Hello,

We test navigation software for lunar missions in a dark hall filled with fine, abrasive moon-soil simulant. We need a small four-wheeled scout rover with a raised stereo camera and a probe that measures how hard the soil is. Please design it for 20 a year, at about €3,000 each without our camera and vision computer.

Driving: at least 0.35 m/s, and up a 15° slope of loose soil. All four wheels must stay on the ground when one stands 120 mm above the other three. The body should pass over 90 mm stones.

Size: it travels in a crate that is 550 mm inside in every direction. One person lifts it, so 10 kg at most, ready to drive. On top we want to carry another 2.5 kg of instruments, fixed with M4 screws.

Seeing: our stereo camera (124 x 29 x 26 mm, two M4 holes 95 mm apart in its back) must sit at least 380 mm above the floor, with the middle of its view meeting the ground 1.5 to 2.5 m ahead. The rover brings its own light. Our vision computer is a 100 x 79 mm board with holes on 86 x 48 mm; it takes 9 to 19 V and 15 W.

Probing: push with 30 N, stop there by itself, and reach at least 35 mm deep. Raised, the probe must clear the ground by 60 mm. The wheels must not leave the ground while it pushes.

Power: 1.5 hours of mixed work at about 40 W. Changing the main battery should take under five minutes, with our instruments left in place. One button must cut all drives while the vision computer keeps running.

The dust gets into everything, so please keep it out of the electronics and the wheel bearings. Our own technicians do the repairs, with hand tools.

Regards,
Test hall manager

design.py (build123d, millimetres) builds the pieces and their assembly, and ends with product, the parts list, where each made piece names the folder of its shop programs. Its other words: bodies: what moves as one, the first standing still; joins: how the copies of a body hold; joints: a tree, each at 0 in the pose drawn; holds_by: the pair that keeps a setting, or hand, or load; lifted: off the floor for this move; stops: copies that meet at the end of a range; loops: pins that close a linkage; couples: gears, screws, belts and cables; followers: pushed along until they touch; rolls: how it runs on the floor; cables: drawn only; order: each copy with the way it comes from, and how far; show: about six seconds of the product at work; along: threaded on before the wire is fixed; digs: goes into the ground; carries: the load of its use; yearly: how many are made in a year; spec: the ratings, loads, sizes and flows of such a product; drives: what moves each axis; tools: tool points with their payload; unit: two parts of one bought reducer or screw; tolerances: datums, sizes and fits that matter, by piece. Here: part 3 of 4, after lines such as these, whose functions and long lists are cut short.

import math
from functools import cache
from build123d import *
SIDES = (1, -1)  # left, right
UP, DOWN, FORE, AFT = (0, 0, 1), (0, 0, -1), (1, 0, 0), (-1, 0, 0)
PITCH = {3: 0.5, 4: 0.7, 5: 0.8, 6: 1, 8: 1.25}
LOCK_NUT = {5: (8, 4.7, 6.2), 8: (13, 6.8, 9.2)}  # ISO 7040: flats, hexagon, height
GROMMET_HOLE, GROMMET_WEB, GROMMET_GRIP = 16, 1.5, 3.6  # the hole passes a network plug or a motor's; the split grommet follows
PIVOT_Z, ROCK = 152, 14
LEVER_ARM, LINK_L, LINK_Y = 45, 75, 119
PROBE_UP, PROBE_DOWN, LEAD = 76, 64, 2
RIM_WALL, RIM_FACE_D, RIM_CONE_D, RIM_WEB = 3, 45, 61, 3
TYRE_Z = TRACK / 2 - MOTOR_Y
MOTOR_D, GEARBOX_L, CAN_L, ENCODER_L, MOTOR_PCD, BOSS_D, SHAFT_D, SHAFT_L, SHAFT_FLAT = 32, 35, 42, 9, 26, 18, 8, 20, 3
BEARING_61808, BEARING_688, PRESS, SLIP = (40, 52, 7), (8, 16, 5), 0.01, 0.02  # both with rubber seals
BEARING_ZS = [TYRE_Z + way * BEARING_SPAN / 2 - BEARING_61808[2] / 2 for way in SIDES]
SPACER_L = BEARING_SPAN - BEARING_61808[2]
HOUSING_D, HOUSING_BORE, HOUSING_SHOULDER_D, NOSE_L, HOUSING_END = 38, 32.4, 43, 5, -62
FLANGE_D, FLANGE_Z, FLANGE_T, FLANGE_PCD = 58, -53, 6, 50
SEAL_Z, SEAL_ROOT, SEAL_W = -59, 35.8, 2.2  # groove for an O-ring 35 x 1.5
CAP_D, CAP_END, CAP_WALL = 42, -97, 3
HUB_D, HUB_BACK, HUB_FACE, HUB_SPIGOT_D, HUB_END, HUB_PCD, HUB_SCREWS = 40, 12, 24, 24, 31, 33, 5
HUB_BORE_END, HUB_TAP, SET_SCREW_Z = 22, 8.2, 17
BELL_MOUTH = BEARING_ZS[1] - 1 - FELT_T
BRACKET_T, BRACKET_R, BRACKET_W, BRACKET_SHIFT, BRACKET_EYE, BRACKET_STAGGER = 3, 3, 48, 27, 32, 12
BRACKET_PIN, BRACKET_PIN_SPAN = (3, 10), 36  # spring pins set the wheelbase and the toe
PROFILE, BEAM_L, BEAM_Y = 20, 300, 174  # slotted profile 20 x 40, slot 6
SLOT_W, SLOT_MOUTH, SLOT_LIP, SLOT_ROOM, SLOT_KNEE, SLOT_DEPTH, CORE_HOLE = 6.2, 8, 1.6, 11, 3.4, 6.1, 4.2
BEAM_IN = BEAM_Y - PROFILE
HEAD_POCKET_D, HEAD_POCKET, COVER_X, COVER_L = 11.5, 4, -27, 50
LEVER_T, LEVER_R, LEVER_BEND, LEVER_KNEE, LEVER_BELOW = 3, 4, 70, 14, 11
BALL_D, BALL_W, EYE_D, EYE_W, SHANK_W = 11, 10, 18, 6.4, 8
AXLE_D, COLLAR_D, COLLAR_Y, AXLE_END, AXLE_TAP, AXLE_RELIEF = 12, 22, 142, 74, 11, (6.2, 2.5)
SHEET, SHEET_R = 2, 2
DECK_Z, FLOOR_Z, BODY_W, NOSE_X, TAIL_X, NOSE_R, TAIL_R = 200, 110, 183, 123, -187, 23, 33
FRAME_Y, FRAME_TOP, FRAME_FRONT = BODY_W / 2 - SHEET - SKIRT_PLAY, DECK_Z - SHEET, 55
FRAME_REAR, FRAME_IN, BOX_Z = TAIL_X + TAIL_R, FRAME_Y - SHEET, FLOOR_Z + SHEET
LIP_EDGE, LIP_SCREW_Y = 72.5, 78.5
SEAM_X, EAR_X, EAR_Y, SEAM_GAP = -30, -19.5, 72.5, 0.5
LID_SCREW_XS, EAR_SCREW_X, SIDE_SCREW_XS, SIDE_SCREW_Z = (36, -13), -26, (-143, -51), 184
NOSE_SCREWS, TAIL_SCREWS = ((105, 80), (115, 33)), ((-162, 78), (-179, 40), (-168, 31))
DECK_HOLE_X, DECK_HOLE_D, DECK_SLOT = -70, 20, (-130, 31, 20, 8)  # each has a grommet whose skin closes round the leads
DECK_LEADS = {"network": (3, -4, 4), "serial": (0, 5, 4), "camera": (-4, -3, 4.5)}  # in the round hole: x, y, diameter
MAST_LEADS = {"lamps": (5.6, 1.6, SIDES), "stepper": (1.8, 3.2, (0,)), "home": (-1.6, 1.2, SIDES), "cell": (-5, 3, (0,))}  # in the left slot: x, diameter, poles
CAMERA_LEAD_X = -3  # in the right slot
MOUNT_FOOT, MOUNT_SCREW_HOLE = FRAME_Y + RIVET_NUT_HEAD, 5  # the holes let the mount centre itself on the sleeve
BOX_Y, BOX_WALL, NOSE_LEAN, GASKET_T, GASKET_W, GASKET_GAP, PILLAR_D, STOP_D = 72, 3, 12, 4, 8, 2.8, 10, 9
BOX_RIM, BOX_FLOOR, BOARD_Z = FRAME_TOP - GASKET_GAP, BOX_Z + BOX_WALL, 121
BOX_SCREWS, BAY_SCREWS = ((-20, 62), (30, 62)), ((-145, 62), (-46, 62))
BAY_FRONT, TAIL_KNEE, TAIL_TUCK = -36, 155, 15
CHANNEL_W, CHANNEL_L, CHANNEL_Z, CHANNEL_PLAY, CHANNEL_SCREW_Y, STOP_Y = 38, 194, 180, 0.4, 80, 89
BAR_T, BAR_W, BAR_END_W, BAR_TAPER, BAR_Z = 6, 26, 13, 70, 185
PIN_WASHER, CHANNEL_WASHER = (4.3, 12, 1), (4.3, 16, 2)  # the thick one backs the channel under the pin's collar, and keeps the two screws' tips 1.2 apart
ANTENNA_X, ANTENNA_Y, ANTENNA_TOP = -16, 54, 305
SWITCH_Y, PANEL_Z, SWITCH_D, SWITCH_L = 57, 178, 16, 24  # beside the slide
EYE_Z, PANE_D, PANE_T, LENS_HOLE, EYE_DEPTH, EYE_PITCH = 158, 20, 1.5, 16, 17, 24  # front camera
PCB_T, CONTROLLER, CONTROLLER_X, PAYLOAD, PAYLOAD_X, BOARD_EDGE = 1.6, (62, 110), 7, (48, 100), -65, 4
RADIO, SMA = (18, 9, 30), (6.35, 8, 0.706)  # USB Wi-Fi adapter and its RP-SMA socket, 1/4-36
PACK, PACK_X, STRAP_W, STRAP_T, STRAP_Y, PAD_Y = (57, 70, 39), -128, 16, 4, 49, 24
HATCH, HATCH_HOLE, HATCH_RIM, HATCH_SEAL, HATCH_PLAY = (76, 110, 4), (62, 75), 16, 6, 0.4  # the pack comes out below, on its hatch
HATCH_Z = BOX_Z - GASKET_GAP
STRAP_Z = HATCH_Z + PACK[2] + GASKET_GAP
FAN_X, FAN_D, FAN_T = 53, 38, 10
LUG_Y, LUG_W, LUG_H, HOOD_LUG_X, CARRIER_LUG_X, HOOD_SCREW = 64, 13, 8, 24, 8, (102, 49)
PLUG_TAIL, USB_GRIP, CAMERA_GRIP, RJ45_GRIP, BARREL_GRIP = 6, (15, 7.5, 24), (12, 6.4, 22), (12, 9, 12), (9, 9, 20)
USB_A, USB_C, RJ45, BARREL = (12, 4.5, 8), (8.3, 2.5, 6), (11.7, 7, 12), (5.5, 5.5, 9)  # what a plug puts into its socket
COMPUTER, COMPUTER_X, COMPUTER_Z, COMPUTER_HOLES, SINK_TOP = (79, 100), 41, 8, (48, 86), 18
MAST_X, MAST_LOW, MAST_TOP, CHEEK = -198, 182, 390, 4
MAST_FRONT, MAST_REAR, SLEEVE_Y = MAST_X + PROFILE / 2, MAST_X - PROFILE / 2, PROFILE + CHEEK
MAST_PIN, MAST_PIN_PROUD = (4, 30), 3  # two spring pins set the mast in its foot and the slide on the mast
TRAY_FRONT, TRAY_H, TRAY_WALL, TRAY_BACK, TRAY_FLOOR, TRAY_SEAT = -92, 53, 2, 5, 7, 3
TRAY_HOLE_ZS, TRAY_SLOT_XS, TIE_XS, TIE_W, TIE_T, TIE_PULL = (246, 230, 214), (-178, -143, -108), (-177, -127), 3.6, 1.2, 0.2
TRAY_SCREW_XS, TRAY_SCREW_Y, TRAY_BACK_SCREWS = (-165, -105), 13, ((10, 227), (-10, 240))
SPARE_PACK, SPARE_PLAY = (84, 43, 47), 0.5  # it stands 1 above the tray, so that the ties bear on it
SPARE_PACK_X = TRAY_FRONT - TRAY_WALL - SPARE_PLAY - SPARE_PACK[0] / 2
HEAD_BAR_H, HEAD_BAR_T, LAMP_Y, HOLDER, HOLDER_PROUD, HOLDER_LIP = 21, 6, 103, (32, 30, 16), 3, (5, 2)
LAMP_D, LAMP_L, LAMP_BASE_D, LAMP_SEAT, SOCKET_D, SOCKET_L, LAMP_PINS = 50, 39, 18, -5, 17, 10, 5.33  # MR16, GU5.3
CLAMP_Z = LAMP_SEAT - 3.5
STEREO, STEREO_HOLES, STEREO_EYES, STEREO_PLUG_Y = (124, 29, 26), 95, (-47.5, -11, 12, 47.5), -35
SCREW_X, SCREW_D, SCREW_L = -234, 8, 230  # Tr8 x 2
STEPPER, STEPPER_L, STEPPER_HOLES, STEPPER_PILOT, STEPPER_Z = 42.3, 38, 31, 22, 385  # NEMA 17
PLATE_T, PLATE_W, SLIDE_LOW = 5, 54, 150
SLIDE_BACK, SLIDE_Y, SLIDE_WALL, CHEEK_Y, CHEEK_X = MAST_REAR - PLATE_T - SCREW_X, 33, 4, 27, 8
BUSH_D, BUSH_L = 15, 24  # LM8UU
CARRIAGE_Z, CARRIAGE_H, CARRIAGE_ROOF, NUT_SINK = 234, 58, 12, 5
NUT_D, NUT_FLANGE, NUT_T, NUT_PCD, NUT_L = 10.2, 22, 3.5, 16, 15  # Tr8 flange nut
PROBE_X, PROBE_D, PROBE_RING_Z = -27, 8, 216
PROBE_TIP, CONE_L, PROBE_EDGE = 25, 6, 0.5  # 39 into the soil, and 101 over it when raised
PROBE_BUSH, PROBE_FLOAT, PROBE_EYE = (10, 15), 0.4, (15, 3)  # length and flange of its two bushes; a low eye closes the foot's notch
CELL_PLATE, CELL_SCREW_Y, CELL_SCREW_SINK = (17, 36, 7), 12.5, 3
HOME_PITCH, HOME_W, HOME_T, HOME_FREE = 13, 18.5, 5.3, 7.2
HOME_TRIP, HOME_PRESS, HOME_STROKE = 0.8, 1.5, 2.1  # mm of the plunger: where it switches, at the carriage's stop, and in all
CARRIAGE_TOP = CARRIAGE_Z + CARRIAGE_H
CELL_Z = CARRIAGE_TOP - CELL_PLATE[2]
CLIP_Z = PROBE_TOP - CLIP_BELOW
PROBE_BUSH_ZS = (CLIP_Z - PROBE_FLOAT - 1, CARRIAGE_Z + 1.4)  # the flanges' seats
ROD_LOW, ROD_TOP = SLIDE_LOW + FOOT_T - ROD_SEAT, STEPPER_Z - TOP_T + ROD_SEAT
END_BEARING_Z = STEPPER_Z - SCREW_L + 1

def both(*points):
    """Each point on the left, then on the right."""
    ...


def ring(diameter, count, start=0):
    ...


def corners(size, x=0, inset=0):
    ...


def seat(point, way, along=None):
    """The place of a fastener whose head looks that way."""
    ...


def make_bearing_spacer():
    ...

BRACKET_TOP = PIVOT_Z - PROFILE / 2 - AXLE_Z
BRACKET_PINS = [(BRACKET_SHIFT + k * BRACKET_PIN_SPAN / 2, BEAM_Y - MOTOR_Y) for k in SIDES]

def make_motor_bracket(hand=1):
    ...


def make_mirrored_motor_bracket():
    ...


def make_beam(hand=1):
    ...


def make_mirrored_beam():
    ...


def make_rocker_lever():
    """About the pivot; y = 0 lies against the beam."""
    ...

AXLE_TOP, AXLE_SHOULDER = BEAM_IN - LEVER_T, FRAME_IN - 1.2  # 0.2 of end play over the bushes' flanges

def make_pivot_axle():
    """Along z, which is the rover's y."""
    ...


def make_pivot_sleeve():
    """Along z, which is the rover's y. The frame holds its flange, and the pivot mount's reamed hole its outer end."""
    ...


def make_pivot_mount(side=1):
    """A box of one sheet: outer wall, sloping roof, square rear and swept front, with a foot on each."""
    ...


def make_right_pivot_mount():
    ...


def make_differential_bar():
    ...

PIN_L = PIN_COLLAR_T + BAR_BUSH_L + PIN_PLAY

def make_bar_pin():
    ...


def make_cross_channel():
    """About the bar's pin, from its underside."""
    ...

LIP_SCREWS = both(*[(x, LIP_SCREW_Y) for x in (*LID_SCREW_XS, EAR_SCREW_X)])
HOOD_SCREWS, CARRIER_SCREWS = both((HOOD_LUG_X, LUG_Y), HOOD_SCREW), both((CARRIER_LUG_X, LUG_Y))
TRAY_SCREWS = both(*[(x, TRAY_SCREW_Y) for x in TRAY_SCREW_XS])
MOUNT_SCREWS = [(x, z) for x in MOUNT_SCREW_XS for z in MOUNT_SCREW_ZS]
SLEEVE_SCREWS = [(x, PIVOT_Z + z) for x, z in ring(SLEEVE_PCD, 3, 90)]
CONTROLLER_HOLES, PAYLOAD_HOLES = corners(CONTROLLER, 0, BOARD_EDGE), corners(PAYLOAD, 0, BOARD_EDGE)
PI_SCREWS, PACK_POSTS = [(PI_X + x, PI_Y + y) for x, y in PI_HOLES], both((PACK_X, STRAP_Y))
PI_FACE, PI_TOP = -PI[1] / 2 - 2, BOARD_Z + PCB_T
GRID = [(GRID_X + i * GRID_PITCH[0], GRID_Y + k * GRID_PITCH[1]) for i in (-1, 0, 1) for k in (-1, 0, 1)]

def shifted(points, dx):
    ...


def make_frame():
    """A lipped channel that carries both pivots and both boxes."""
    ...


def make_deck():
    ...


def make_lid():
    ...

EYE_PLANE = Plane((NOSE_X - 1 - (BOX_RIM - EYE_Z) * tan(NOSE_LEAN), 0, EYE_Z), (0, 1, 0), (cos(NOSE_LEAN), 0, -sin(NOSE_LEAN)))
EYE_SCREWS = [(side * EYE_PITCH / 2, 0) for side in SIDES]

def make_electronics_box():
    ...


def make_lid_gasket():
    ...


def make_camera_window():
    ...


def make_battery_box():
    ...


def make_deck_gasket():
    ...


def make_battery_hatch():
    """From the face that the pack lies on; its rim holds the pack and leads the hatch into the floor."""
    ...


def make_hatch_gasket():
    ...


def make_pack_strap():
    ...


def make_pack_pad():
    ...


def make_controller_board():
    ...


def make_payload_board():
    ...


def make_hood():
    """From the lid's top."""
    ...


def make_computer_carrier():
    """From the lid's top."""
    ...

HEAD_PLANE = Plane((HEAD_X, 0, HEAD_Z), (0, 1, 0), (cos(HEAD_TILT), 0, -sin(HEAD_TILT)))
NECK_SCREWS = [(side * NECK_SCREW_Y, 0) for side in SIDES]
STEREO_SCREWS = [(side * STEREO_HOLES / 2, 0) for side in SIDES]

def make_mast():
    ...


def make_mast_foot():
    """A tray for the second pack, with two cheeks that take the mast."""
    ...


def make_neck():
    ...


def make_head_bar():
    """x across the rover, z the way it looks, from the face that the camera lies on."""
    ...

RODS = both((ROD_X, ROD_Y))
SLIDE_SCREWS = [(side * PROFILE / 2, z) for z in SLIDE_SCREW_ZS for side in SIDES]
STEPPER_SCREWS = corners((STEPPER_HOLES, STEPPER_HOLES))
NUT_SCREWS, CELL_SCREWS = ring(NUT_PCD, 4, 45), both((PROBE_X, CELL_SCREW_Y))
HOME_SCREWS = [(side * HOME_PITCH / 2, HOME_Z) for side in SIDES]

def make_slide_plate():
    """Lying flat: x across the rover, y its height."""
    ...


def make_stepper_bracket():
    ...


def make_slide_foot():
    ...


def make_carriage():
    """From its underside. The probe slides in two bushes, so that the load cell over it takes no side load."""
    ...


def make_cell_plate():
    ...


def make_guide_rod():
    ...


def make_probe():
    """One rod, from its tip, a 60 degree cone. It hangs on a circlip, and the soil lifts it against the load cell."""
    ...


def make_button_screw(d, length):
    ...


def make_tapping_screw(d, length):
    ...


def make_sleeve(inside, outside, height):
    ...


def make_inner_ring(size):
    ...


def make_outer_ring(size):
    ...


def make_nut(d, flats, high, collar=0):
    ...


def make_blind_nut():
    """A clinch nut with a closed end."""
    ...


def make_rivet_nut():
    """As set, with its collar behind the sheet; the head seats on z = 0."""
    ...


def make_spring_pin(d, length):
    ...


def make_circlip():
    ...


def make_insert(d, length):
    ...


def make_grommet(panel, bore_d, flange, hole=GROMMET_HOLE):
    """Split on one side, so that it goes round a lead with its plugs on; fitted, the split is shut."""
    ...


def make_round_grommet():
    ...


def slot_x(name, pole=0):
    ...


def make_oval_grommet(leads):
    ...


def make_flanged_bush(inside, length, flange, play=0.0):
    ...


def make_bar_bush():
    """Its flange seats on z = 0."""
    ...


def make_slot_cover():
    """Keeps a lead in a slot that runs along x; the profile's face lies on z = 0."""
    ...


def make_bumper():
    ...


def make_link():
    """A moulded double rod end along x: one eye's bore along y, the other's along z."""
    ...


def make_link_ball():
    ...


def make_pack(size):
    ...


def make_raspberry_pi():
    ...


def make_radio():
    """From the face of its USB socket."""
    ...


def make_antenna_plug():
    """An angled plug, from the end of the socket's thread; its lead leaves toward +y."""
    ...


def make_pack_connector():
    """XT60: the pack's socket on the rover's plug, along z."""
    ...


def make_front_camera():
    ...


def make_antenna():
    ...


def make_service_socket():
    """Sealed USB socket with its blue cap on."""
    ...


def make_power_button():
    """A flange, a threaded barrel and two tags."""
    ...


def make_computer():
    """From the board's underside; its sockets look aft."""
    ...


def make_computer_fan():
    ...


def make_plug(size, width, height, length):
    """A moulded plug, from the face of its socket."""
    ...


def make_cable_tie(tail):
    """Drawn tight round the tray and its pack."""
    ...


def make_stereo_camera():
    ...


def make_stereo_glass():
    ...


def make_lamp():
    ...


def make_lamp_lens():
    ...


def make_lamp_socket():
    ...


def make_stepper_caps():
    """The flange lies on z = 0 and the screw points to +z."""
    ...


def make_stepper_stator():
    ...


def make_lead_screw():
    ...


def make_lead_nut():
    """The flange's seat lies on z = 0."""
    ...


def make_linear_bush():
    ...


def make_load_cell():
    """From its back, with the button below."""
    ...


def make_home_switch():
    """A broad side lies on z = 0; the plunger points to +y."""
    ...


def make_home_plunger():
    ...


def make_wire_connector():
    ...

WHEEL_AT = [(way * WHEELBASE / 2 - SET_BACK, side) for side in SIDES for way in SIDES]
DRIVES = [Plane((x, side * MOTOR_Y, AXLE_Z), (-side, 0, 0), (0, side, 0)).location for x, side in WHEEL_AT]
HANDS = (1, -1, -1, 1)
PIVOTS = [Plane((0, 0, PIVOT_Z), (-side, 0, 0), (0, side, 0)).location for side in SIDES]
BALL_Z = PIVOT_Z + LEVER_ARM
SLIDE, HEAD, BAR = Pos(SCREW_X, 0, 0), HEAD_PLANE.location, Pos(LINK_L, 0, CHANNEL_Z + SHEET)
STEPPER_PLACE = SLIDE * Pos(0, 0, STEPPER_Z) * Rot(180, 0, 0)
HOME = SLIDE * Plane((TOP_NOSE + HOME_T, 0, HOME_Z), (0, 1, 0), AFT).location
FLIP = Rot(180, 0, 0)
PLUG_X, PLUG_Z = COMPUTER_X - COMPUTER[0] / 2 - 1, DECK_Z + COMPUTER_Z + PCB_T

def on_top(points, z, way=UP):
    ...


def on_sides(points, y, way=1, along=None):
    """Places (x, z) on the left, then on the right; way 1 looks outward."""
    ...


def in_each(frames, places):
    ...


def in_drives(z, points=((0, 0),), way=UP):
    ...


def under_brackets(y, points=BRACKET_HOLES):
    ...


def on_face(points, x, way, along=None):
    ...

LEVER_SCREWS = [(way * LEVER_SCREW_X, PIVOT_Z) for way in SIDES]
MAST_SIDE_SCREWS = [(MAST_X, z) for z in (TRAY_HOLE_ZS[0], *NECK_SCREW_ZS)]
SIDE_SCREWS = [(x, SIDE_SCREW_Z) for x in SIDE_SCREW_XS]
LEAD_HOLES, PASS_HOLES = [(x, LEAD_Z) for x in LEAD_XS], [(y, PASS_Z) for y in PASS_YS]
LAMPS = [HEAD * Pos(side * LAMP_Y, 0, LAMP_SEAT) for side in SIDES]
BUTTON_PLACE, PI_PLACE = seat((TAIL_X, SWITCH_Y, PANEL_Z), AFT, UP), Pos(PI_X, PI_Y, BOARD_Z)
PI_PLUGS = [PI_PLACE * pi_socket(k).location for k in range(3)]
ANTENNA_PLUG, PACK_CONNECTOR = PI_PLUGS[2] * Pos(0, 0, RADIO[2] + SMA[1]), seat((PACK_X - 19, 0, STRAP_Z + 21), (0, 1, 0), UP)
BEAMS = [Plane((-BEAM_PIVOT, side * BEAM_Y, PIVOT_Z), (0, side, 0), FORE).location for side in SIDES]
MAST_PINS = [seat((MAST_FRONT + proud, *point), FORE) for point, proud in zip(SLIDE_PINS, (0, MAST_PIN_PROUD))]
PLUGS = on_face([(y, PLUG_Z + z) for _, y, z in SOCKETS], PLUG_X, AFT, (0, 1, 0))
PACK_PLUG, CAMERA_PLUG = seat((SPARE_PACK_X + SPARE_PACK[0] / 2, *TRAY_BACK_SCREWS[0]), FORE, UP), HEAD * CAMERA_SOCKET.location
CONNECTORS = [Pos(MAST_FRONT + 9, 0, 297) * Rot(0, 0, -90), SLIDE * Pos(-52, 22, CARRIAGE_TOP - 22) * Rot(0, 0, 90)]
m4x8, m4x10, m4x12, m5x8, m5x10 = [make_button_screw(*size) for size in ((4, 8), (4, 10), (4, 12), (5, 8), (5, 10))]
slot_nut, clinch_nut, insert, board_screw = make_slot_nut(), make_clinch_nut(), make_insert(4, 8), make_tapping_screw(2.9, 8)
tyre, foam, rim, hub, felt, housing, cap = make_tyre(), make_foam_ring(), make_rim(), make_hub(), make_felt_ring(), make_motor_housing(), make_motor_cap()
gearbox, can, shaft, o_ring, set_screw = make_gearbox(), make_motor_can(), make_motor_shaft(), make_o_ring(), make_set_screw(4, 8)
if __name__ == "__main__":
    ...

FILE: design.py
    bracket, mirrored_bracket, lever, axle, sleeve = make_motor_bracket(), make_mirrored_motor_bracket(), make_rocker_lever(), make_pivot_axle(), make_pivot_sleeve()
    link, ball, bumper, rod, bush = make_link(), make_link_ball(), make_bumper(), make_guide_rod(), make_linear_bush()
    lamp, lens, socket, connector = make_lamp(), make_lamp_lens(), make_lamp_socket(), make_wire_connector()
    usb_plug, dc_plug, network_plug = make_plug(USB_A, *USB_GRIP), make_plug(BARREL, *BARREL_GRIP), make_plug(RJ45, *RJ45_GRIP)
    outer_ring, inner_ring, spacer = make_outer_ring(BEARING_61808), make_inner_ring(BEARING_61808), make_bearing_spacer()
    assembly = Compound(children=[
        Pos() * make_frame(),  # Frame-1
        Pos() * make_deck(),  # Deck-1
        Pos() * make_lid(),  # Lid-1
        Pos() * make_electronics_box(),  # Electronics box-1
        Pos() * make_battery_box(),  # Battery box-1
        Pos() * make_pivot_mount(),  # Left pivot mount-1
        Pos() * make_right_pivot_mount(),  # Right pivot mount-1
        Pos(0, 0, FRAME_TOP - GASKET_T) * make_lid_gasket(),  # Lid gasket-1
        Pos(0, 0, FRAME_TOP - GASKET_T) * make_deck_gasket(),  # Deck gasket-1
        *[place * clinch_nut for place in on_top(LIP_SCREWS, FRAME_TOP - SHEET, DOWN) + on_sides(SIDE_SCREWS, FRAME_IN, -1)],  # Frame nut
        *[place * make_rivet_nut() for place in on_sides(MOUNT_SCREWS, MOUNT_FOOT, -1)],  # Mount nut
        *[place * clinch_nut for place in on_top(HOOD_SCREWS + CARRIER_SCREWS, FRAME_TOP, DOWN)],  # Lid nut
        *[place * clinch_nut for place in on_top(TRAY_SCREWS, FRAME_TOP, DOWN)],  # Deck nut
        *[place * make_blind_nut() for place in on_top(GRID, FRAME_TOP, DOWN)],  # Payload nut
        *[place * m4x10 for place in on_sides(MOUNT_SCREWS, FRAME_IN, -1)],  # Mount screw, thread lock
        *[place * insert for place in on_top(both(*NOSE_SCREWS), FRAME_TOP) + on_top(both((LINK_L, CHANNEL_SCREW_Y)), CHANNEL_Z) + on_top(both(*BOX_SCREWS), BOX_Z, DOWN)],  # Box insert
        *[place * insert for place in on_top(both(*TAIL_SCREWS), FRAME_TOP) + on_top(PACK_POSTS, STRAP_Z) + on_top(both(*BAY_SCREWS) + PACK_POSTS, BOX_Z, DOWN)],  # Battery box insert
        *[place * m4x8 for place in on_top(both(*BOX_SCREWS, *BAY_SCREWS), FLOOR_Z, DOWN)],  # Floor screw
        *[place * m4x8 for place in on_top(both(*NOSE_SCREWS, *[(x, LIP_SCREW_Y) for x in LID_SCREW_XS]), DECK_Z)],  # Lid screw
        *[place * m4x8 for place in on_top(both(*TAIL_SCREWS, (EAR_SCREW_X, LIP_SCREW_Y)), DECK_Z)],  # Deck screw
        *[place * m4x8 for place in on_sides(SIDE_SCREWS, BODY_W / 2)],  # Side screw
        *[place * make_grommet(SHEET, 8, 2) for place in on_sides(LEAD_HOLES, FRAME_Y)],  # Frame grommet
        *[place * make_grommet(GROMMET_WEB, GROMMET_GRIP, 1.5) for place in on_sides(LEAD_HOLES, BOX_Y) + on_face(PASS_HOLES, SEAM_X, AFT) + on_face(PASS_HOLES, BAY_FRONT, FORE)],  # Box grommet
        Pos(*DECK_SLOT[:2], DECK_Z) * make_oval_grommet([(slot_x(name, pole), 0, d) for name, (_, d, poles) in MAST_LEADS.items() for pole in poles]),  # Left deck grommet-1
        Pos(DECK_SLOT[0], -DECK_SLOT[1], DECK_Z) * make_oval_grommet([(CAMERA_LEAD_X, 0, DECK_LEADS["camera"][2])]),  # Right deck grommet-1
        Pos(DECK_HOLE_X, 0, DECK_Z) * make_round_grommet(),  # Round deck grommet-1
        Pos(CONTROLLER_X, 0, BOARD_Z) * make_controller_board(),  # Controller board-1
        Pos(PAYLOAD_X, 0, BOARD_Z) * make_payload_board(),  # Payload board-1
        *[place * board_screw for place in on_top(shifted(CONTROLLER_HOLES, CONTROLLER_X) + shifted(PAYLOAD_HOLES, PAYLOAD_X), BOARD_Z + PCB_T)],  # Board screw
        PI_PLACE * make_raspberry_pi(),  # Raspberry Pi-1
        PI_PLUGS[2] * make_radio(),  # Radio-1
        ANTENNA_PLUG * make_antenna_plug(),  # Antenna plug-1
        EYE_PLANE.offset(-EYE_DEPTH).location * make_front_camera(),  # Front camera-1
        EYE_PLANE.offset(-PANE_T).location * make_camera_window(),  # Camera window-1
        *[place * make_tapping_screw(2.2, 6.5) for place in on_top(PI_SCREWS, PI_TOP) + in_each([EYE_PLANE.location], on_top(EYE_SCREWS, -EYE_DEPTH - PCB_T, DOWN))],  # Module screw
        Pos(PACK_X, 0, HATCH_Z) * make_pack(PACK),  # Battery pack-1
        PACK_CONNECTOR * make_pack_connector(),  # Pack connector-1
        Pos(PACK_X, 0, HATCH_Z) * make_battery_hatch(),  # Battery hatch-1
        Pos(PACK_X, 0, HATCH_Z) * make_hatch_gasket(),  # Hatch gasket-1
        *[place * make_button_screw(4, 14) for place in on_top(PACK_POSTS, HATCH_Z - HATCH[2], DOWN)],  # Hatch screw
        Pos(PACK_X, 0, STRAP_Z) * make_pack_strap(),  # Pack strap-1
        *[place * make_pack_pad() for place in on_top(both((PACK_X, PAD_Y)), STRAP_Z - GASKET_T)],  # Pack pad
        *[place * m4x10 for place in on_top(PACK_POSTS, STRAP_Z + STRAP_T)],  # Strap screw
        BUTTON_PLACE * make_power_button(),  # Power button-1
        BUTTON_PLACE * Pos(0, 0, -BOX_WALL) * FLIP * make_nut(SWITCH_D, 19, 3),  # Button nut-1
        Pos(ANTENNA_X, ANTENNA_Y, DECK_Z) * make_antenna(),  # Antenna-1
        Pos(ANTENNA_X, -ANTENNA_Y, DECK_Z) * make_service_socket(),  # Service socket-1
        *[place * make_nut(12, 14, 3) for place in on_top(both((ANTENNA_X, ANTENNA_Y)), FRAME_TOP, DOWN)],  # Panel nut
        *[place * sleeve for place in PIVOTS],  # Pivot sleeve
        *[place * m4x8 for place in on_sides(SLEEVE_SCREWS, FRAME_IN, -1)],  # Sleeve screw, thread lock
        *[place * make_flanged_bush(AXLE_D, 9, 20) for place in in_each(PIVOTS, [Pos(0, 0, COLLAR_Y - 1), Pos(0, 0, FRAME_IN) * FLIP])],  # Pivot bush
        *[place * axle for place in PIVOTS],  # Pivot axle
        *[place * Pos(0, 0, AXLE_SHOULDER) * FLIP * make_sleeve(8.4, 16, 1.6) for place in PIVOTS],  # Thrust washer
        *[place * Pos(0, 0, AXLE_SHOULDER - 1.6) * FLIP * make_nut(8, *LOCK_NUT[8]) for place in PIVOTS],  # Pivot nut
        *[place * Pos(0, 0, BEAM_IN) * make_button_screw(6, 12) for place in PIVOTS],  # Axle screw, thread lock
        *[Pos(0, side * BEAM_IN, PIVOT_Z) * Rot(0, 0, 90 - 90 * side) * lever for side in SIDES],  # Rocker lever
        BEAMS[0] * make_beam(),  # Rocker beam-1
        BEAMS[1] * make_mirrored_beam(),  # Mirrored rocker beam-1
        *[place * make_slot_cover() for place in on_top(both((COVER_X, BEAM_IN + PROFILE / 2)), PIVOT_Z + PROFILE / 2)],  # Slot cover
        *[place * m5x8 for place in on_sides(LEVER_SCREWS, BEAM_IN - LEVER_T, -1)],  # Lever screw, thread lock
        *[place * slot_nut for place in on_sides(LEVER_SCREWS, BEAM_IN + SLOT_LIP, -1, FORE)],  # Lever nut
        *[Pos(0, side * LINK_Y, BALL_Z) * link for side in SIDES],  # Link
        *[place * ball for place in on_sides([(0, BALL_Z)], LINK_Y) + on_top(both((LINK_L, LINK_Y)), BALL_Z)],  # Link ball

        *[place * make_button_screw(5, 20) for place in on_sides([(0, BALL_Z)], LINK_Y - BALL_W / 2 - LEVER_T, -1)],  # Link bolt
        *[place * make_nut(5, *LOCK_NUT[5]) for place in on_sides([(0, BALL_Z)], LINK_Y + BALL_W / 2)],  # Link nut
        *[place * make_sleeve(5.3, 10, 1) for place in on_top(both((LINK_L, LINK_Y)), BAR_Z + BAR_T)],  # Link washer
        *[place * make_button_screw(5, 16) for place in on_top(both((LINK_L, LINK_Y)), BALL_Z + BALL_W / 2)],  # Link screw, thread lock
        Pos(LINK_L, 0, CHANNEL_Z) * make_cross_channel(),  # Cross channel-1
        *[place * m4x8 for place in on_top(both((LINK_L, CHANNEL_SCREW_Y)), CHANNEL_Z + SHEET)],  # Channel screw
        *[seat((LINK_L + way * (CHANNEL_W / 2 - SHEET), side * STOP_Y, BAR_Z + BAR_T / 2 + 1), (way, 0, 0)) * bumper for side in SIDES for way in SIDES],  # Rocker stop
        BAR * make_bar_pin(),  # Bar pin-1
        Pos(LINK_L, 0, BAR_Z) * make_differential_bar(),  # Differential bar-1
        Pos(LINK_L, 0, BAR_Z + BAR_T) * make_bar_bush(),  # Bar bush-1
        BAR * Pos(0, 0, -SHEET) * FLIP * make_sleeve(*CHANNEL_WASHER),  # Channel washer-1
        BAR * Pos(0, 0, PIN_L) * make_sleeve(*PIN_WASHER),  # Pin washer-1
        *[BAR * place * m4x8 for place in (Pos(0, 0, -SHEET - CHANNEL_WASHER[2]) * FLIP, Pos(0, 0, PIN_L + PIN_WASHER[2]))],  # Pin screw, thread lock
        *[place * bracket for place, hand in zip(DRIVES, HANDS) if hand > 0],  # Motor bracket
        *[place * mirrored_bracket for place, hand in zip(DRIVES, HANDS) if hand < 0],  # Mirrored motor bracket
        *[place * m5x8 for place in under_brackets(BRACKET_TOP - BRACKET_T)],  # Bracket screw, thread lock
        *[place * slot_nut for place in under_brackets(BRACKET_TOP + SLOT_LIP)],  # Bracket nut
        *[place * make_spring_pin(*BRACKET_PIN) for place in under_brackets(BRACKET_TOP - BRACKET_T, BRACKET_PINS)],  # Bracket pin
        *[place * housing for place in DRIVES],  # Motor housing
        *[place * m4x8 for place in in_drives(FLANGE_Z - BRACKET_T, ring(FLANGE_PCD, 3, 30), DOWN)],  # Housing screw, thread lock
        *[place * gearbox for place in DRIVES],  # Wheel gearbox
        *[place * can for place in DRIVES],  # Wheel motor
        *[place * shaft for place in DRIVES],  # Wheel shaft
        *[place * make_button_screw(3, 10) for place in in_drives(NOSE_L, ring(MOTOR_PCD, 4, 45))],  # Motor screw, thread lock
        *[place * outer_ring for place in in_each(DRIVES, [Pos(0, 0, z) for z in BEARING_ZS])],  # Wheel bearing outer ring
        *[place * inner_ring for place in in_each(DRIVES, [Pos(0, 0, z) for z in BEARING_ZS])],  # Wheel bearing inner ring
        *[place * spacer for place in in_drives(BEARING_ZS[0] - SPACER_L)],  # Bearing spacer
        *[place * o_ring for place in in_drives(SEAL_Z)],  # Cap O-ring
        *[place * cap for place in DRIVES],  # Motor cap
        *[place * make_grommet(GROMMET_WEB, GROMMET_GRIP, 1.5) for place in in_drives(CAP_END, way=DOWN)],  # Cap grommet
        *[place * m4x12 for place in in_drives(FLANGE_Z - BRACKET_T - CAP_WALL, ring(FLANGE_PCD, 3, 90), DOWN)],  # Cap screw
        *[place * hub for place in DRIVES],  # Hub
        *[place * felt for place in in_drives(BELL_MOUTH)],  # Felt ring
        *[place * seat((SHAFT_FLAT + 8, 0, SET_SCREW_Z), FORE) * set_screw for place in DRIVES],  # Hub set screw, thread lock
        *[place * Pos(0, 0, TYRE_Z) * rim for place in DRIVES],  # Rim
        *[place * Pos(0, 0, TYRE_Z) * tyre for place in DRIVES],  # Tyre
        *[place * foam for place in in_drives(TYRE_Z)],  # Foam ring
        *[place * m4x10 for place in in_drives(HUB_FACE + RIM_WEB, ring(HUB_PCD, HUB_SCREWS, 180))],  # Rim screw, thread lock
        Pos(0, 0, DECK_Z) * make_hood(),  # Hood-1
        Pos(0, 0, DECK_Z) * make_computer_carrier(),  # Computer carrier-1
        *[place * m4x12 for place in on_top(HOOD_SCREWS + CARRIER_SCREWS, DECK_Z + LUG_H)],  # Hood screw
        Pos(COMPUTER_X, 0, DECK_Z + COMPUTER_Z) * make_computer(),  # Vision computer-1
        Pos(FAN_X, 0, DECK_Z + COMPUTER_Z + SINK_TOP) * make_computer_fan(),  # Computer fan-1
        *[place * board_screw for place in on_top(corners(COMPUTER_HOLES, COMPUTER_X + 2), PLUG_Z)],  # Computer screw
        PLUGS[0] * usb_plug,  # Serial plug-1
        *[place * usb_plug for place in (PLUGS[1], PI_PLUGS[1])],  # USB plug
        *[place * network_plug for place in (PLUGS[2], PI_PLUGS[0])],  # Network plug
        *[place * dc_plug for place in (PLUGS[3], PACK_PLUG)],  # Supply plug
        Pos() * make_mast_foot(),  # Mast foot-1
        *[place * m4x8 for place in on_top(TRAY_SCREWS, DECK_Z + TRAY_SEAT)],  # Foot screw
        Pos(SPARE_PACK_X, 0, DECK_Z + TRAY_FLOOR) * make_pack(SPARE_PACK),  # Computer pack-1
        Pos(TIE_XS[0], 0, DECK_Z) * make_cable_tie(2),  # Rear cable tie-1
        Pos(TIE_XS[1], 0, DECK_Z) * make_cable_tie(38),  # Front cable tie-1
        Pos(MAST_X, 0, MAST_LOW) * Rot(0, 0, 90) * make_mast(),  # Mast-1
        *[place * make_spring_pin(*MAST_PIN) for place in MAST_PINS],  # Mast pin
        *[place * slot_nut for place in on_sides(MAST_SIDE_SCREWS, PROFILE - SLOT_LIP, 1, UP) + on_face(TRAY_BACK_SCREWS, MAST_FRONT - SLOT_LIP, FORE, UP) + on_face(SLIDE_SCREWS, MAST_REAR + SLOT_LIP, AFT, UP)],  # Mast nut
        *[place * make_sleeve(5.3, 15, 1) for place in on_sides(MAST_SIDE_SCREWS, SLEEVE_Y)],  # Mast washer
        *[place * m5x10 for place in on_sides(MAST_SIDE_SCREWS, SLEEVE_Y + 1) + on_face(TRAY_BACK_SCREWS, MAST_FRONT + TRAY_BACK, FORE)],  # Mast screw
        Pos() * make_neck(),  # Neck-1
        *[HEAD * place * insert for place in on_top(NECK_SCREWS, -HEAD_BAR_T)],  # Neck insert
        HEAD * make_head_bar(),  # Head bar-1
        *[HEAD * place * m4x10 for place in on_top(NECK_SCREWS, -2.6) + on_top(STEREO_SCREWS, -HEAD_BAR_T, DOWN)],  # Head screw
        HEAD * make_stereo_camera(),  # Stereo camera-1
        HEAD * Pos(0, 0, STEREO[2] - 2) * make_stereo_glass(),  # Stereo camera glass-1
        CAMERA_PLUG * make_plug(USB_C, *CAMERA_GRIP),  # Camera plug-1
        *[place * socket for place in LAMPS],  # Lamp socket
        *[place * lamp for place in LAMPS],  # Lamp
        *[place * Pos(0, 0, LAMP_L - 2) * lens for place in LAMPS],  # Lamp lens
        *[HEAD * seat((side * (LAMP_Y + HOLDER[0] / 2), 0, CLAMP_Z), (side, 0, 0)) * make_insert(3, 5) for side in SIDES],  # Socket insert
        *[HEAD * seat((side * (LAMP_Y + SOCKET_D / 2 + 8), 0, CLAMP_Z), (side, 0, 0)) * make_button_screw(3, 8) for side in SIDES],  # Socket screw
        Plane((MAST_REAR - PLATE_T, 0, 0), (0, 1, 0), FORE).location * make_slide_plate(),  # Slide plate-1
        SLIDE * make_stepper_bracket(),  # Stepper bracket-1
        SLIDE * make_slide_foot(),  # Slide foot-1
        *[SLIDE * place * make_button_screw(5, 14) for place in on_face(SLIDE_SCREWS, SLIDE_BACK - SLIDE_WALL, AFT)],  # Slide screw
        STEPPER_PLACE * make_stepper_caps(),  # Stepper caps-1
        STEPPER_PLACE * make_stepper_stator(),  # Stepper stator-1
        STEPPER_PLACE * make_lead_screw(),  # Lead screw-1
        *[SLIDE * place * make_button_screw(3, 10) for place in on_top(STEPPER_SCREWS, STEPPER_Z - 6, DOWN)],  # Stepper screw, nylon patch
        SLIDE * Pos(0, 0, END_BEARING_Z) * make_outer_ring(BEARING_688),  # Screw bearing outer ring-1
        SLIDE * Pos(0, 0, END_BEARING_Z) * make_inner_ring(BEARING_688),  # Screw bearing inner ring-1
        *[SLIDE * place * rod for place in on_top(RODS, ROD_LOW)],  # Guide rod
        SLIDE * Pos(0, 0, CARRIAGE_Z) * make_carriage(),  # Carriage-1
        *[SLIDE * place * bush for place in on_top(RODS, CARRIAGE_Z + 1) + on_top(RODS, CARRIAGE_TOP - 1 - BUSH_L)],  # Linear bush
        SLIDE * Pos(0, 0, CARRIAGE_TOP - NUT_SINK) * make_lead_nut(),  # Lead nut-1
        *[SLIDE * place * make_button_screw(3, 10) for place in on_top(NUT_SCREWS, CARRIAGE_TOP - CARRIAGE_ROOF, DOWN)],  # Nut screw, nylon patch
        SLIDE * Pos(PROBE_X, 0, CELL_Z) * make_cell_plate(),  # Cell plate-1
        *[SLIDE * place * make_tapping_screw(2.9, 13) for place in on_top(CELL_SCREWS, CARRIAGE_TOP - CELL_SCREW_SINK)],  # Cell screw
        SLIDE * Pos(PROBE_X, 0, CELL_Z) * make_load_cell(),  # Load cell-1
        *[SLIDE * seat((PROBE_X, 0, z), way) * make_flanged_bush(PROBE_D, *PROBE_BUSH, 0.06) for z, way in zip(PROBE_BUSH_ZS, (UP, DOWN))],  # Probe bush
        SLIDE * Pos(PROBE_X, 0, CLIP_Z) * make_circlip(),  # Probe circlip-1
        SLIDE * Pos(PROBE_X, 0, PROBE_TIP) * make_probe(),  # Probe-1
        HOME * make_home_switch(),  # Home switch-1
        HOME * make_home_plunger(),  # Home switch plunger-1
        *[HOME * place * make_tapping_screw(2.9, 13) for place in on_top([(y, 0) for y, _ in HOME_SCREWS], HOME_T)],  # Switch screw
        *[place * connector for place in CONNECTORS],  # Wire connector
    ])


def each(piece, *numbers):
    return [f"{piece}-{n}" for n in numbers]


def run(piece, first, last):
    return each(piece, *range(first, last + 1))


def share(piece, k, count=1):
    """The k-th set of count copies, from 0."""
    return run(piece, k * count + 1, k * count + count)


def made(name, material, finish, **more):
    return {name: {"folder": name.lower().replace(" ", "_"), "material": material, "finish": finish, **more}}


def bought(what, *names, **more):
    return {name: {"bought": what, **more} for name in names}


def stainless(what, *names):
    return bought(what, *names, finish="stainless steel")


def thread(d, start, end, male=False, pitch=None, at=((0, 0),)):
    return [{"male": male, "d": d, "pitch": pitch or PITCH[d], "from": [*p, start], "to": [*p, end]} for p in at]


def put(names, way=None, travel=30, **more):
    return {"put": [names] if isinstance(names, str) else names, **({"from": list(way), "travel": travel} if way else {}), **more}


def group(name, way, travel, *steps):
    return [{"group": name, "steps": list(steps)}, put("@" + name, way, travel)]


def across(side):
    return (0, side, 0)


def opposite(way):
    return [-v for v in way]


GEARMOTOR = "planetary gear motor 32 mm, 12 V, 73:1, 60 rpm, 1 N m, magnetic encoder 12 counts"
SCREW_STEPPER = "lead screw stepper motor 17 x 38, Tr8 x 2, 250 long, cut to 230, 0.4 N m, 1.2 A"
WHEEL_BEARING = "sealed thin section ball bearing 61808-2RS, 40 x 52 x 7, 3.4 kN"
SCREW_BEARING = "sealed ball bearing 688-2RS, 8 x 16 x 5, 1.2 kN"
TRUCK_TYRE = "model-truck tyre 128 x 70 for a 2.8 inch rim, block tread, with foam insert"
DOUBLE_ROD_END = "double rod end 5 x 75, polymer, eyes crossed, shank 8"
VISION = "vision computer 100 x 79 with heat sink and fan, 9 to 19 V, 15 W"
STEREO_NAME, LAMP_NAME = "stereo depth camera 124 x 29 x 26, USB 3, 3 W", "MR16 LED spot, GU5.3 pins, 12 V DC, 4.5 W, cold white"
MICROSWITCH = f"sealed long-stroke microswitch 18.5 x 6.5 x 5.3, holes 13 apart, switches after {HOME_TRIP} mm, 2 A 12 V"
SILVER, GREY, ORANGE, BLUE, BLACK = "#b9bcc6 paint", "#aeb1b8 plastic", "#d9761c plastic", "#1d22b0 plastic", "black plastic"
ANODISED = "black anodised"
BRACKETS = ("Motor bracket-1", "Mirrored motor bracket-1", "Mirrored motor bracket-2", "Motor bracket-2")
MOUNTS, ROCKERS, LINKS = ("Left pivot mount-1", "Right pivot mount-1"), ("left rocker", "right rocker"), ("left link", "right link")
BEAM_COPIES = ("Rocker beam-1", "Mirrored rocker beam-1")
LOOK, EYE_WAY = list(HEAD_PLANE.z_dir), list(EYE_PLANE.z_dir)


def wheel_copies(k):
    return [*[f"{piece}-{k + 1}" for piece in ("Wheel shaft", "Bearing spacer", "Hub", "Felt ring", "Hub set screw, thread lock", "Rim", "Tyre", "Foam ring")],
            *share("Wheel bearing outer ring", k, 2), *share("Rim screw, thread lock", k, HUB_SCREWS)]


def rocker_copies(k):
    ones = ("Rocker lever", "Pivot axle", "Axle screw, thread lock", "Thrust washer", "Pivot nut", "Link ball", "Link bolt", "Link nut", "Slot cover")
    twos = ("Lever screw, thread lock", "Lever nut", "Motor housing", "Wheel gearbox", "Wheel motor", "Cap O-ring", "Motor cap", "Cap grommet")
    counts = {**dict.fromkeys(ones, 1), **dict.fromkeys(twos, 2), "Bracket screw, thread lock": 4, "Bracket nut": 4, "Housing screw, thread lock": 6, "Cap screw": 6,
              "Motor screw, thread lock": 8, "Bracket pin": 4, "Wheel bearing inner ring": 4}
    return [BEAM_COPIES[k], *[name for piece, count in counts.items() for name in share(piece, k, count)], *BRACKETS[2 * k:2 * k + 2]]


def drive_steps(k):
    side, n = WHEEL_AT[k][1], k + 1
    out, inward = across(side), across(-side)
    outboard, inboard = [[f"Wheel bearing {which} ring-{copy}" for which in ("outer", "inner")] for copy in (2 * n - 1, 2 * n)]
    return [
        *group(f"bracket {n}", DOWN, 15, put(BRACKETS[k]), put(share("Bracket pin", k, 2), DOWN, 12)),
        put(share("Bracket screw, thread lock", k, 2), DOWN, 12),
        *group(f"drive {n}", out, 60,
               put(f"Motor housing-{n}"),
               put([f"Wheel gearbox-{n}", f"Wheel motor-{n}", f"Wheel shaft-{n}"], inward, 90),
               put(share("Motor screw, thread lock", k, 4), out, 15),
               *group(f"hub {n}", out, 60,  # the bearings are pressed in by their outer rings, and slide onto the housing
                      put(f"Hub-{n}"), put(outboard, inward, 35), put(f"Bearing spacer-{n}", inward, 30), put(inboard, inward, 15), put(f"Felt ring-{n}", inward, 8)),
               put(f"Hub set screw, thread lock-{n}", (-side, 0, 0), 20)),
        put(share("Housing screw, thread lock", k, 3), inward, 12),
        put(f"Cap O-ring-{n}", inward, 40),
        *group(f"cap {n}", inward, 45, put(f"Motor cap-{n}"), put(f"Cap grommet-{n}", inward, 10)),
        put(share("Cap screw", k, 3), inward, 15),
    ]


def wheel_steps(k):
    out, n = across(WHEEL_AT[k][1]), k + 1
    return [
        *group(f"wheel {n}", out, 80, put(f"Rim-{n}"), put([f"Tyre-{n}", f"Foam ring-{n}"], out, 80)),
        put(share("Rim screw, thread lock", k, HUB_SCREWS), out, 15),
    ]


def rocker_steps(k):
    n, out, inward = k + 1, across(SIDES[k]), across(-SIDES[k])
    return [
        *group(ROCKERS[k], out, 80,
               put(BEAM_COPIES[k]),
               put(f"Lever nut-{2 * n}", FORE, 130), put(f"Lever nut-{2 * n - 1}", FORE, 90),
               put(share("Bracket nut", 2 * k, 2), FORE, 50), put(share("Bracket nut", 2 * k + 1, 2), AFT, 50),
               *group(f"lever {n}", inward, 10, put(f"Rocker lever-{n}"), put(f"Pivot axle-{n}", inward, 10), put(f"Axle screw, thread lock-{n}", out, 15),
                      put(f"Link bolt-{n}", inward, 25)),
               put(share("Lever screw, thread lock", k, 2), inward, 12),
               *drive_steps(2 * k), *drive_steps(2 * k + 1)),
        put(f"Thrust washer-{n}", inward, 18),
        put(f"Pivot nut-{n}", inward, 18),
    ]


def frame_steps(k):
    n, out, inward = k + 1, across(SIDES[k]), across(-SIDES[k])
    return [
        put(each("Frame nut", 7 + 2 * k, 8 + 2 * k), inward, 6),
        put(share("Frame grommet", k, 2), inward, 10),
        *group(f"sleeve {n}", out, 10, put(f"Pivot sleeve-{n}"), put(f"Pivot bush-{2 * n - 1}", out, 12), put(f"Pivot bush-{2 * n}", inward, 12)),
        put(share("Sleeve screw, thread lock", k, 3), inward, 12),
        *group(f"mount {n}", out, 60, put(MOUNTS[k]), put(share("Mount nut", k, 4), inward, 12)),
        put(share("Mount screw, thread lock", k, 4), inward, 12),
    ]


def link_steps(k):
    n, out = k + 1, across(SIDES[k])
    return [put(f"Link washer-{n}", UP, 5), put([f"Link-{n}", *each("Link ball", n, n + 2)], out, 25), put(f"Link nut-{n}", out, 12), put(f"Link screw, thread lock-{n}", UP, 20)]


PIECES = {
    **made("Frame", "aluminium 5052-H32", SILVER), **made("Deck", "aluminium 5052-H32", SILVER), **made("Lid", "aluminium 5052-H32", SILVER),
    **made("Left pivot mount", "aluminium 5052-H32", SILVER), **made("Right pivot mount", "aluminium 5052-H32", SILVER),
    **made("Cross channel", "aluminium 5052-H32", ANODISED), **made("Rocker lever", "aluminium 5052-H32", ANODISED),
    **made("Differential bar", "aluminium 6061-T6", "aluminium", threads=thread(5, 0, BAR_T, at=both((0, LINK_Y)))),
    **made("Rocker beam", "aluminium 6063-T6", ANODISED), **made("Mirrored rocker beam", "aluminium 6063-T6", ANODISED), **made("Mast", "aluminium 6063-T6", ANODISED),
    **made("Motor bracket", "stainless steel 304", "stainless steel"), **made("Mirrored motor bracket", "stainless steel 304", "stainless steel"),
    **made("Motor housing", "aluminium 6061-T6", "aluminium"), **made("Hub", "aluminium 6061-T6", "aluminium"), **made("Pivot sleeve", "aluminium 6061-T6", "aluminium"),
    **made("Pivot axle", "stainless steel 303", "stainless steel"), **made("Bar pin", "stainless steel 303", "stainless steel"),
    **made("Bearing spacer", "aluminium 6061-T6", "aluminium"), **made("Felt ring", "felt", "grey felt"),
    **made("Lid gasket", "foam", "black foam"), **made("Deck gasket", "foam", "black foam"), **made("Hatch gasket", "foam", "black foam"), **made("Pack pad", "foam", "black foam"),
    **made("Rim", "PA12", "#4b4a4c plastic"), **made("Motor cap", "PA12", BLACK),
    **made("Electronics box", "ASA", GREY), **made("Battery box", "ASA", GREY), **made("Battery hatch", "ASA", GREY), **made("Pack strap", "ASA", GREY),
    **made("Camera window", "acrylic", "clear"),
    **made("Controller board", "FR4", "green"), **made("Payload board", "FR4", "green"),
    **made("Hood", "PETG", ORANGE), **made("Mast foot", "PETG", ORANGE), **made("Computer carrier", "PETG", BLACK), **made("Neck", "PETG", BLACK),
    **made("Head bar", "PETG", BLUE), **made("Stepper bracket", "PETG", BLUE), **made("Slide foot", "PETG", BLUE), **made("Carriage", "PETG", BLUE),
    **made("Slide plate", "aluminium 6061-T6", "aluminium"), **made("Cell plate", "PETG", BLUE), **made("Guide rod", "hardened shaft steel", "ground steel"),
    **made("Probe", "stainless steel 303", "stainless steel"),
    **stainless("ISO7380 M3x8", "Socket screw"), **stainless("ISO7380 M3x10", "Stepper screw, nylon patch", "Nut screw, nylon patch", "Motor screw, thread lock"),
    **stainless("ISO7380 M4x8", "Floor screw", "Lid screw", "Deck screw", "Side screw", "Sleeve screw, thread lock", "Channel screw",
                "Housing screw, thread lock", "Foot screw", "Pin screw, thread lock"),
    **stainless("ISO7380 M4x10", "Strap screw", "Rim screw, thread lock", "Head screw", "Mount screw, thread lock"),
    **stainless("ISO7380 M4x12", "Cap screw", "Hood screw"), **stainless("ISO7380 M4x14", "Hatch screw"),
    **stainless("ISO7380 M5x8", "Lever screw, thread lock", "Bracket screw, thread lock"), **stainless("ISO7380 M5x10", "Mast screw"), **stainless("ISO7380 M5x14", "Slide screw"),
    **stainless("ISO7380 M5x16", "Link screw, thread lock"), **stainless("ISO7380 M5x20", "Link bolt"), **stainless("ISO7380 M6x12", "Axle screw, thread lock"),
    **bought("ISO4026 M4x8", "Hub set screw, thread lock"),
    **stainless("TAPPING 2.9x8", "Board screw", "Computer screw"), **stainless("TAPPING 2.9x13", "Cell screw", "Switch screw"), **stainless("TAPPING 2.2x6.5", "Module screw"),
    **bought("CLINCH M4", "Frame nut", "Lid nut", "Deck nut"), **bought("INSERT M4x8", "Box insert", "Battery box insert", "Neck insert"),
    **bought("INSERT M3x5", "Socket insert"),
    **bought("blind rivet nut M4, reduced head, steel, as set in 2 mm sheet", "Mount nut", material="zinc steel", finish="zinc steel", grams=1.1, threads=thread(4, -3.2, -7.7), set=True),
    **bought("closed-end clinch nut M4, for a 6.4 hole", "Payload nut", material="zinc steel", finish="zinc steel", grams=3.2, threads=thread(4, -1.4, 5.7)),
    **bought("slotted spring pin ISO 8752 3 x 10, heavy duty, 6.32 kN", "Bracket pin", material="spring steel", finish="oiled spring steel", grams=0.33),
    **bought("slotted spring pin ISO 8752 4 x 30, heavy duty, 11.24 kN", "Mast pin", material="spring steel", finish="oiled spring steel", grams=1.8),
    **bought("shaft circlip DIN 471 8 x 0.8, groove 7.6 x 0.9", "Probe circlip", material="spring steel", finish="blackened spring steel", grams=0.24, flexible=True),
    **stainless("ISO7040 M8", "Pivot nut"), **stainless("ISO7040 M5", "Link nut"), **stainless("ISO7089 M8", "Thrust washer"), **stainless("ISO7089 M5", "Link washer"),
    **bought("large or penny washer ISO7093 M4, 12 x 1, zinc steel", "Pin washer", material="mild steel", finish="zinc steel", grams=0.8),
    **bought("thick washer M4, 4.3 x 16 x 2, zinc steel", "Channel washer", material="mild steel", finish="zinc steel", grams=2.9),
    **bought("large or penny washer ISO7093 M5, 15 x 1, zinc steel", "Mast washer", material="mild steel", finish="zinc steel", grams=1.2),
    **bought("T-slot nut with sprung ball for profile 20, slot 6, M5, steel", "Lever nut", "Bracket nut", "Mast nut", material="mild steel", finish="zinc steel", grams=2.8,
             threads=thread(5, 1.3, -3.1)),
    **bought("panel nut M12x1", "Panel nut", material="brass", finish="nickel", grams=1.5, threads=thread(12, 0, 3, pitch=1)),
    **bought("panel nut M16x1", "Button nut", material="brass", finish="nickel", grams=2.5, threads=thread(16, 0, 3, pitch=1)),
    **bought(WHEEL_BEARING, "Wheel bearing outer ring", material="bearing steel", finish="ground steel", grams=19),
    **bought(WHEEL_BEARING, "Wheel bearing inner ring", material="bearing steel", finish="ground steel", grams=13),
    **bought(TRUCK_TYRE, "Tyre", material="rubber NR", finish="#85868c rubber", grams=150), **bought(TRUCK_TYRE, "Foam ring", material="foam", finish="dark grey foam", grams=16),
    **bought(SCREW_BEARING, "Screw bearing outer ring", material="bearing steel", finish="ground steel", grams=2.6),
    **bought(SCREW_BEARING, "Screw bearing inner ring", material="bearing steel", finish="ground steel", grams=1.4),
    **bought("ORING 35x1.5", "Cap O-ring"), **bought("FOOT 8x2", "Rocker stop"),
    **bought("split rubber grommet for a 16 mm hole, 16 x 8, 2 mm panel", "Frame grommet", material="rubber", finish="black rubber", grams=1),
    **bought("split sealing grommet for a 16 mm hole and a 1.5 mm panel, leads of 4 to 4.5", "Box grommet", "Cap grommet", material="rubber", finish="black rubber", grams=1),
    **bought("split membrane grommet for a slot 20 x 8, 2 mm panel, pierced by its leads", "Left deck grommet", "Right deck grommet", material="rubber", finish="black rubber", grams=1),
    **bought("split membrane grommet for a 20 mm hole, 2 mm panel, pierced by its leads", "Round deck grommet", material="rubber", finish="grey rubber", grams=1),
    **bought("cover strip for profile 20, slot 6, cut to 50", "Slot cover", material="PP", finish=BLACK, grams=0.4, flexible=True),
    **bought("flanged plain bush 12 x 14 x 9, flange 20, plastic", "Pivot bush", material="filled pa6 with solid lubricant", finish="dark grey plastic", grams=0.8),
    **bought("flanged plain bush 8 x 10 x 10, flange 15, plastic", "Probe bush", material="filled pa6 with solid lubricant", finish="dark grey plastic", grams=0.55),
    **bought("flanged sintered bush 10 x 16 x 10, flange 22 x 3", "Bar bush", material="sintered bronze SINT-A50, oil-soaked", finish="bronze, brass-coloured", grams=11.6),
    **bought("linear ball bush 8 x 15 x 24, standard, 274 N", "Linear bush", material="bearing steel", finish="ground steel", grams=16),
    **bought("cable tie 3.6 x 300, nylon, 180 N", "Rear cable tie", "Front cable tie", material="pa66", finish=BLACK, grams=1.4, flexible=True),
    **bought(DOUBLE_ROD_END, "Link", material="PA6-GF30", finish=BLACK, grams=8), **bought(DOUBLE_ROD_END, "Link ball", material="stainless steel", finish="chrome", grams=3),
    **bought(GEARMOTOR, "Wheel gearbox", material="steel and zinc", finish="steel", grams=125, threads=thread(3, 0, -6, at=ring(MOTOR_PCD, 4, 45))),
    **bought(GEARMOTOR, "Wheel motor", material="zinc steel", finish="grey zinc steel", grams=135),
    **bought(GEARMOTOR, "Wheel shaft", material="steel C45", finish="steel", grams=10),
    **bought(SCREW_STEPPER, "Stepper caps", material="die-cast aluminium", finish="aluminium", grams=90, threads=thread(3, 0, -4.8, at=STEPPER_SCREWS)),
    **bought(SCREW_STEPPER, "Stepper stator", material="laminated steel", finish="black paint", grams=175),
    **bought(SCREW_STEPPER, "Lead screw", material="stainless steel 304", finish="rolled steel", grams=77, threads=thread(SCREW_D, 3, SCREW_L, True, LEAD)),
    **bought(SCREW_STEPPER, "Lead nut", material="brass", finish="brass", grams=14,
             threads=thread(SCREW_D, NUT_T + 1.5, NUT_T + 1.5 - NUT_L, pitch=LEAD) + thread(3, 0, NUT_T, at=NUT_SCREWS)),
    **bought("button load cell 16 x 7, compression, 100 N", "Load cell", material="stainless steel", finish="stainless steel", grams=7),
    **bought(MICROSWITCH, "Home switch", material="pbt", finish=BLACK, grams=0.7), **bought(MICROSWITCH, "Home switch plunger", material="pbt", finish="red plastic", grams=0.01),
    **bought("lithium-ion battery pack 3S2P, 11.1 V, 5.8 Ah, with 8 A protection, balancer and thermistor", "Battery pack", material="lithium cells", finish="#2a58b0 plastic", grams=310),
    **bought("lithium-ion power pack 11.1 V, 3.5 Ah, with protection, thermistor and switch", "Computer pack", material="lithium cells", finish="#38383c plastic", grams=280),
    **bought("panel push button 16 mm, latching, flush, 10 A 24 V", "Power button", material="stainless steel", finish="stainless steel", grams=16,
             threads=thread(16, 0, -10, True, 1)),
    **bought("XT60 plug and socket, keyed, 30 A", "Pack connector", material="pa66", finish="#e0b820 plastic", grams=7),
    **bought("USB Wi-Fi adapter 2.4 GHz with RP-SMA socket, 5 V 1.5 W", "Radio", material="ABS and FR4", finish=BLACK, grams=9,
             threads=thread(SMA[0], RADIO[2], RADIO[2] + SMA[1], True, SMA[2])),
    **bought("angled RP-SMA plug, on the antenna's coaxial lead", "Antenna plug", material="brass", finish="brass", grams=4, threads=thread(SMA[0], 0, -5, pitch=SMA[2])),
    **bought("whip antenna 2.4 GHz on a sealed M12 bulkhead", "Antenna", material="TPE and brass", finish=BLACK, grams=22, threads=thread(12, 0, -8, True, 1)),
    **bought("sealed USB panel socket M12 with cap", "Service socket", material="PA6", finish=BLUE, grams=8, threads=thread(12, 0, -8, True, 1)),
    **bought("Raspberry Pi 4 single-board computer, 5 V 4 W", "Raspberry Pi", material="FR4", finish="#1f7a3a paint", grams=52),
    **bought("board camera 5 megapixel, wide-angle M12 lens", "Front camera", material="FR4", finish=BLACK, grams=12),
    **bought(VISION, "Vision computer", material="FR4 and aluminium", finish="#55585c paint", grams=160), **bought(VISION, "Computer fan", material="pbt", finish=BLACK, grams=15),
    **bought(STEREO_NAME, "Stereo camera", material="aluminium", finish="#d4d4d6 paint", grams=104, threads=thread(4, 0, 5, at=STEREO_SCREWS)),
    **bought(STEREO_NAME, "Stereo camera glass", material="glass", finish=BLACK, grams=12),
    **bought(LAMP_NAME, "Lamp", material="pbt over aluminium", finish="white plastic", grams=27),
    **bought(LAMP_NAME, "Lamp lens", material="pc", finish="#f4f8ff plastic", grams=4),
    **bought("ceramic lampholder GU5.3, 17 x 10, with leads", "Lamp socket", material="ceramic", finish="white", grams=6),
    **bought("USB-A plug, moulded on its lead", "USB plug", material="pvc", finish=BLACK, grams=5),
    **bought("USB to 5 V serial lead, with its FT232R converter in the USB-A plug", "Serial plug", material="pvc", finish=BLACK, grams=7),
    **bought("USB-C plug, moulded on its lead", "Camera plug", material="pvc", finish=BLACK, grams=3),
    **bought("RJ45 plug with boot, on its lead", "Network plug", material="pvc", finish="#4a9be0 plastic", grams=3),
    **bought("DC plug 5.5 x 2.5, moulded on its lead", "Supply plug", material="pvc", finish=BLACK, grams=4),
    **bought("wire-to-wire connector, 4 ways, keyed, 3 A", "Wire connector", material="pa66", finish="white plastic", grams=1.5),
}

JOINS = [
    *[[name, "Frame-1", "press"] for name in run("Frame nut", 1, 10)],
    *[[name, MOUNTS[k], "crimp"] for k in range(2) for name in share("Mount nut", k, 4)],
    *[[name, "Lid-1", "press"] for name in run("Lid nut", 1, 6)],
    *[[name, "Deck-1", "press"] for name in run("Deck nut", 1, 4) + run("Payload nut", 1, len(GRID))],
    *[[name, "Electronics box-1", "press"] for name in run("Box insert", 1, 10)],
    *[[name, "Battery box-1", "press"] for name in run("Battery box insert", 1, 14)],
    *[[name, "Neck-1", "press"] for name in run("Neck insert", 1, 2)],
    *[[name, "Head bar-1", "press"] for name in run("Socket insert", 1, 2)],
    *[[name, f"Pivot sleeve-{k + 1}", "press"] for k in range(2) for name in share("Pivot bush", k, 2)],
    *[[name, "Carriage-1", "glue"] for name in run("Linear bush", 1, 4) + run("Probe bush", 1, 2)],
    *[[name, BRACKETS[k], "press"] for k in range(4) for name in share("Bracket pin", k, 2)],
    *[[name, "Mast-1", "press"] for name in run("Mast pin", 1, 2)],
    *[[name, f"Hub-{k + 1}", "press"] for k in range(4) for name in share("Wheel bearing outer ring", k, 2)],
    *[[name, "Cross channel-1", "glue"] for name in run("Rocker stop", 1, 4)],
    *[[f"{a}-{n}", f"{b}-{n}", how] for n in range(1, 5) for a, b, how in (("Felt ring", "Hub", "glue"), ("Tyre", "Rim", "glue"))],
    ["Bar bush-1", "Differential bar-1", "press"], ["Screw bearing outer ring-1", "Slide foot-1", "glue"],
    ["Screw bearing inner ring-1", "Lead screw-1", "press"],  # a push fit on the thread's crests, free to slide
    *[[f"Lamp-{n}", f"Lamp socket-{n}", "press"] for n in (1, 2)],
    *[[name, "Vision computer-1", "press"] for name in ("Serial plug-1", "USB plug-1", "Supply plug-1")], ["Network plug-1", "Vision computer-1", "snap"],
    *[[name, "Raspberry Pi-1", "press"] for name in ("USB plug-2", "Radio-1")], ["Network plug-2", "Raspberry Pi-1", "snap"],
    ["Supply plug-2", "Computer pack-1", "press"], ["Camera plug-1", "Stereo camera-1", "press"],
    *[[f"{a}-{n}", b, how] for n in (1, 2) for a, b, how in (("Pack pad", "Pack strap-1", "glue"), ("Slot cover", BEAM_COPIES[n - 1], "snap"))],
    *[[f"Lamp lens-{n}", f"Lamp-{n}", "glue"] for n in (1, 2)],  # as the lamp is sold
    ["Lid gasket-1", "Lid-1", "glue"], ["Deck gasket-1", "Deck-1", "glue"], ["Hatch gasket-1", "Battery hatch-1", "glue"],
    ["Camera window-1", "Electronics box-1", "glue"],
]

ORDER = [
    put("Frame-1"),
    put(run("Frame nut", 1, 6), DOWN, 6),
    *frame_steps(0), *frame_steps(1), *rocker_steps(0), *rocker_steps(1),
    *group("electronics", FORE, 110,
           put("Electronics box-1"), put(run("Box insert", 1, 6), UP, 12), put(run("Box insert", 7, 10), DOWN, 12),
           put(each("Box grommet", 1, 2), across(-1), 10), put(each("Box grommet", 3, 4), across(1), 10), put(run("Box grommet", 5, 7), FORE, 10),
           put("Camera window-1", EYE_WAY, 6),
           put("Raspberry Pi-1", path=[[0, 0, 4], [-30, 0, 0], [0, 0, 90]]), put(run("Module screw", 1, 4), UP, 10),
           *group("radio", across(-1), 10, put("Radio-1"), put("Antenna plug-1", across(-1), 8)), put(["USB plug-2", "Network plug-2"], across(-1), 14),
           put("Front camera-1", path=[[-20 * v for v in EYE_WAY], [0, 0, 60]]), put(each("Module screw", 5, 6), opposite(EYE_WAY), 10),
           put("Controller board-1", UP, 90), put(run("Board screw", 1, 4), UP, 10)),
    put(run("Floor screw", 1, 4), DOWN, 12),
    *group("differential", UP, 25,
           put("Cross channel-1"), put(each("Rocker stop", 1, 3), UP, 15), put(each("Rocker stop", 2, 4), UP, 15),
           put("Bar pin-1", UP, 20), put("Channel washer-1", DOWN, 5), put("Pin screw, thread lock-1", DOWN, 10)),
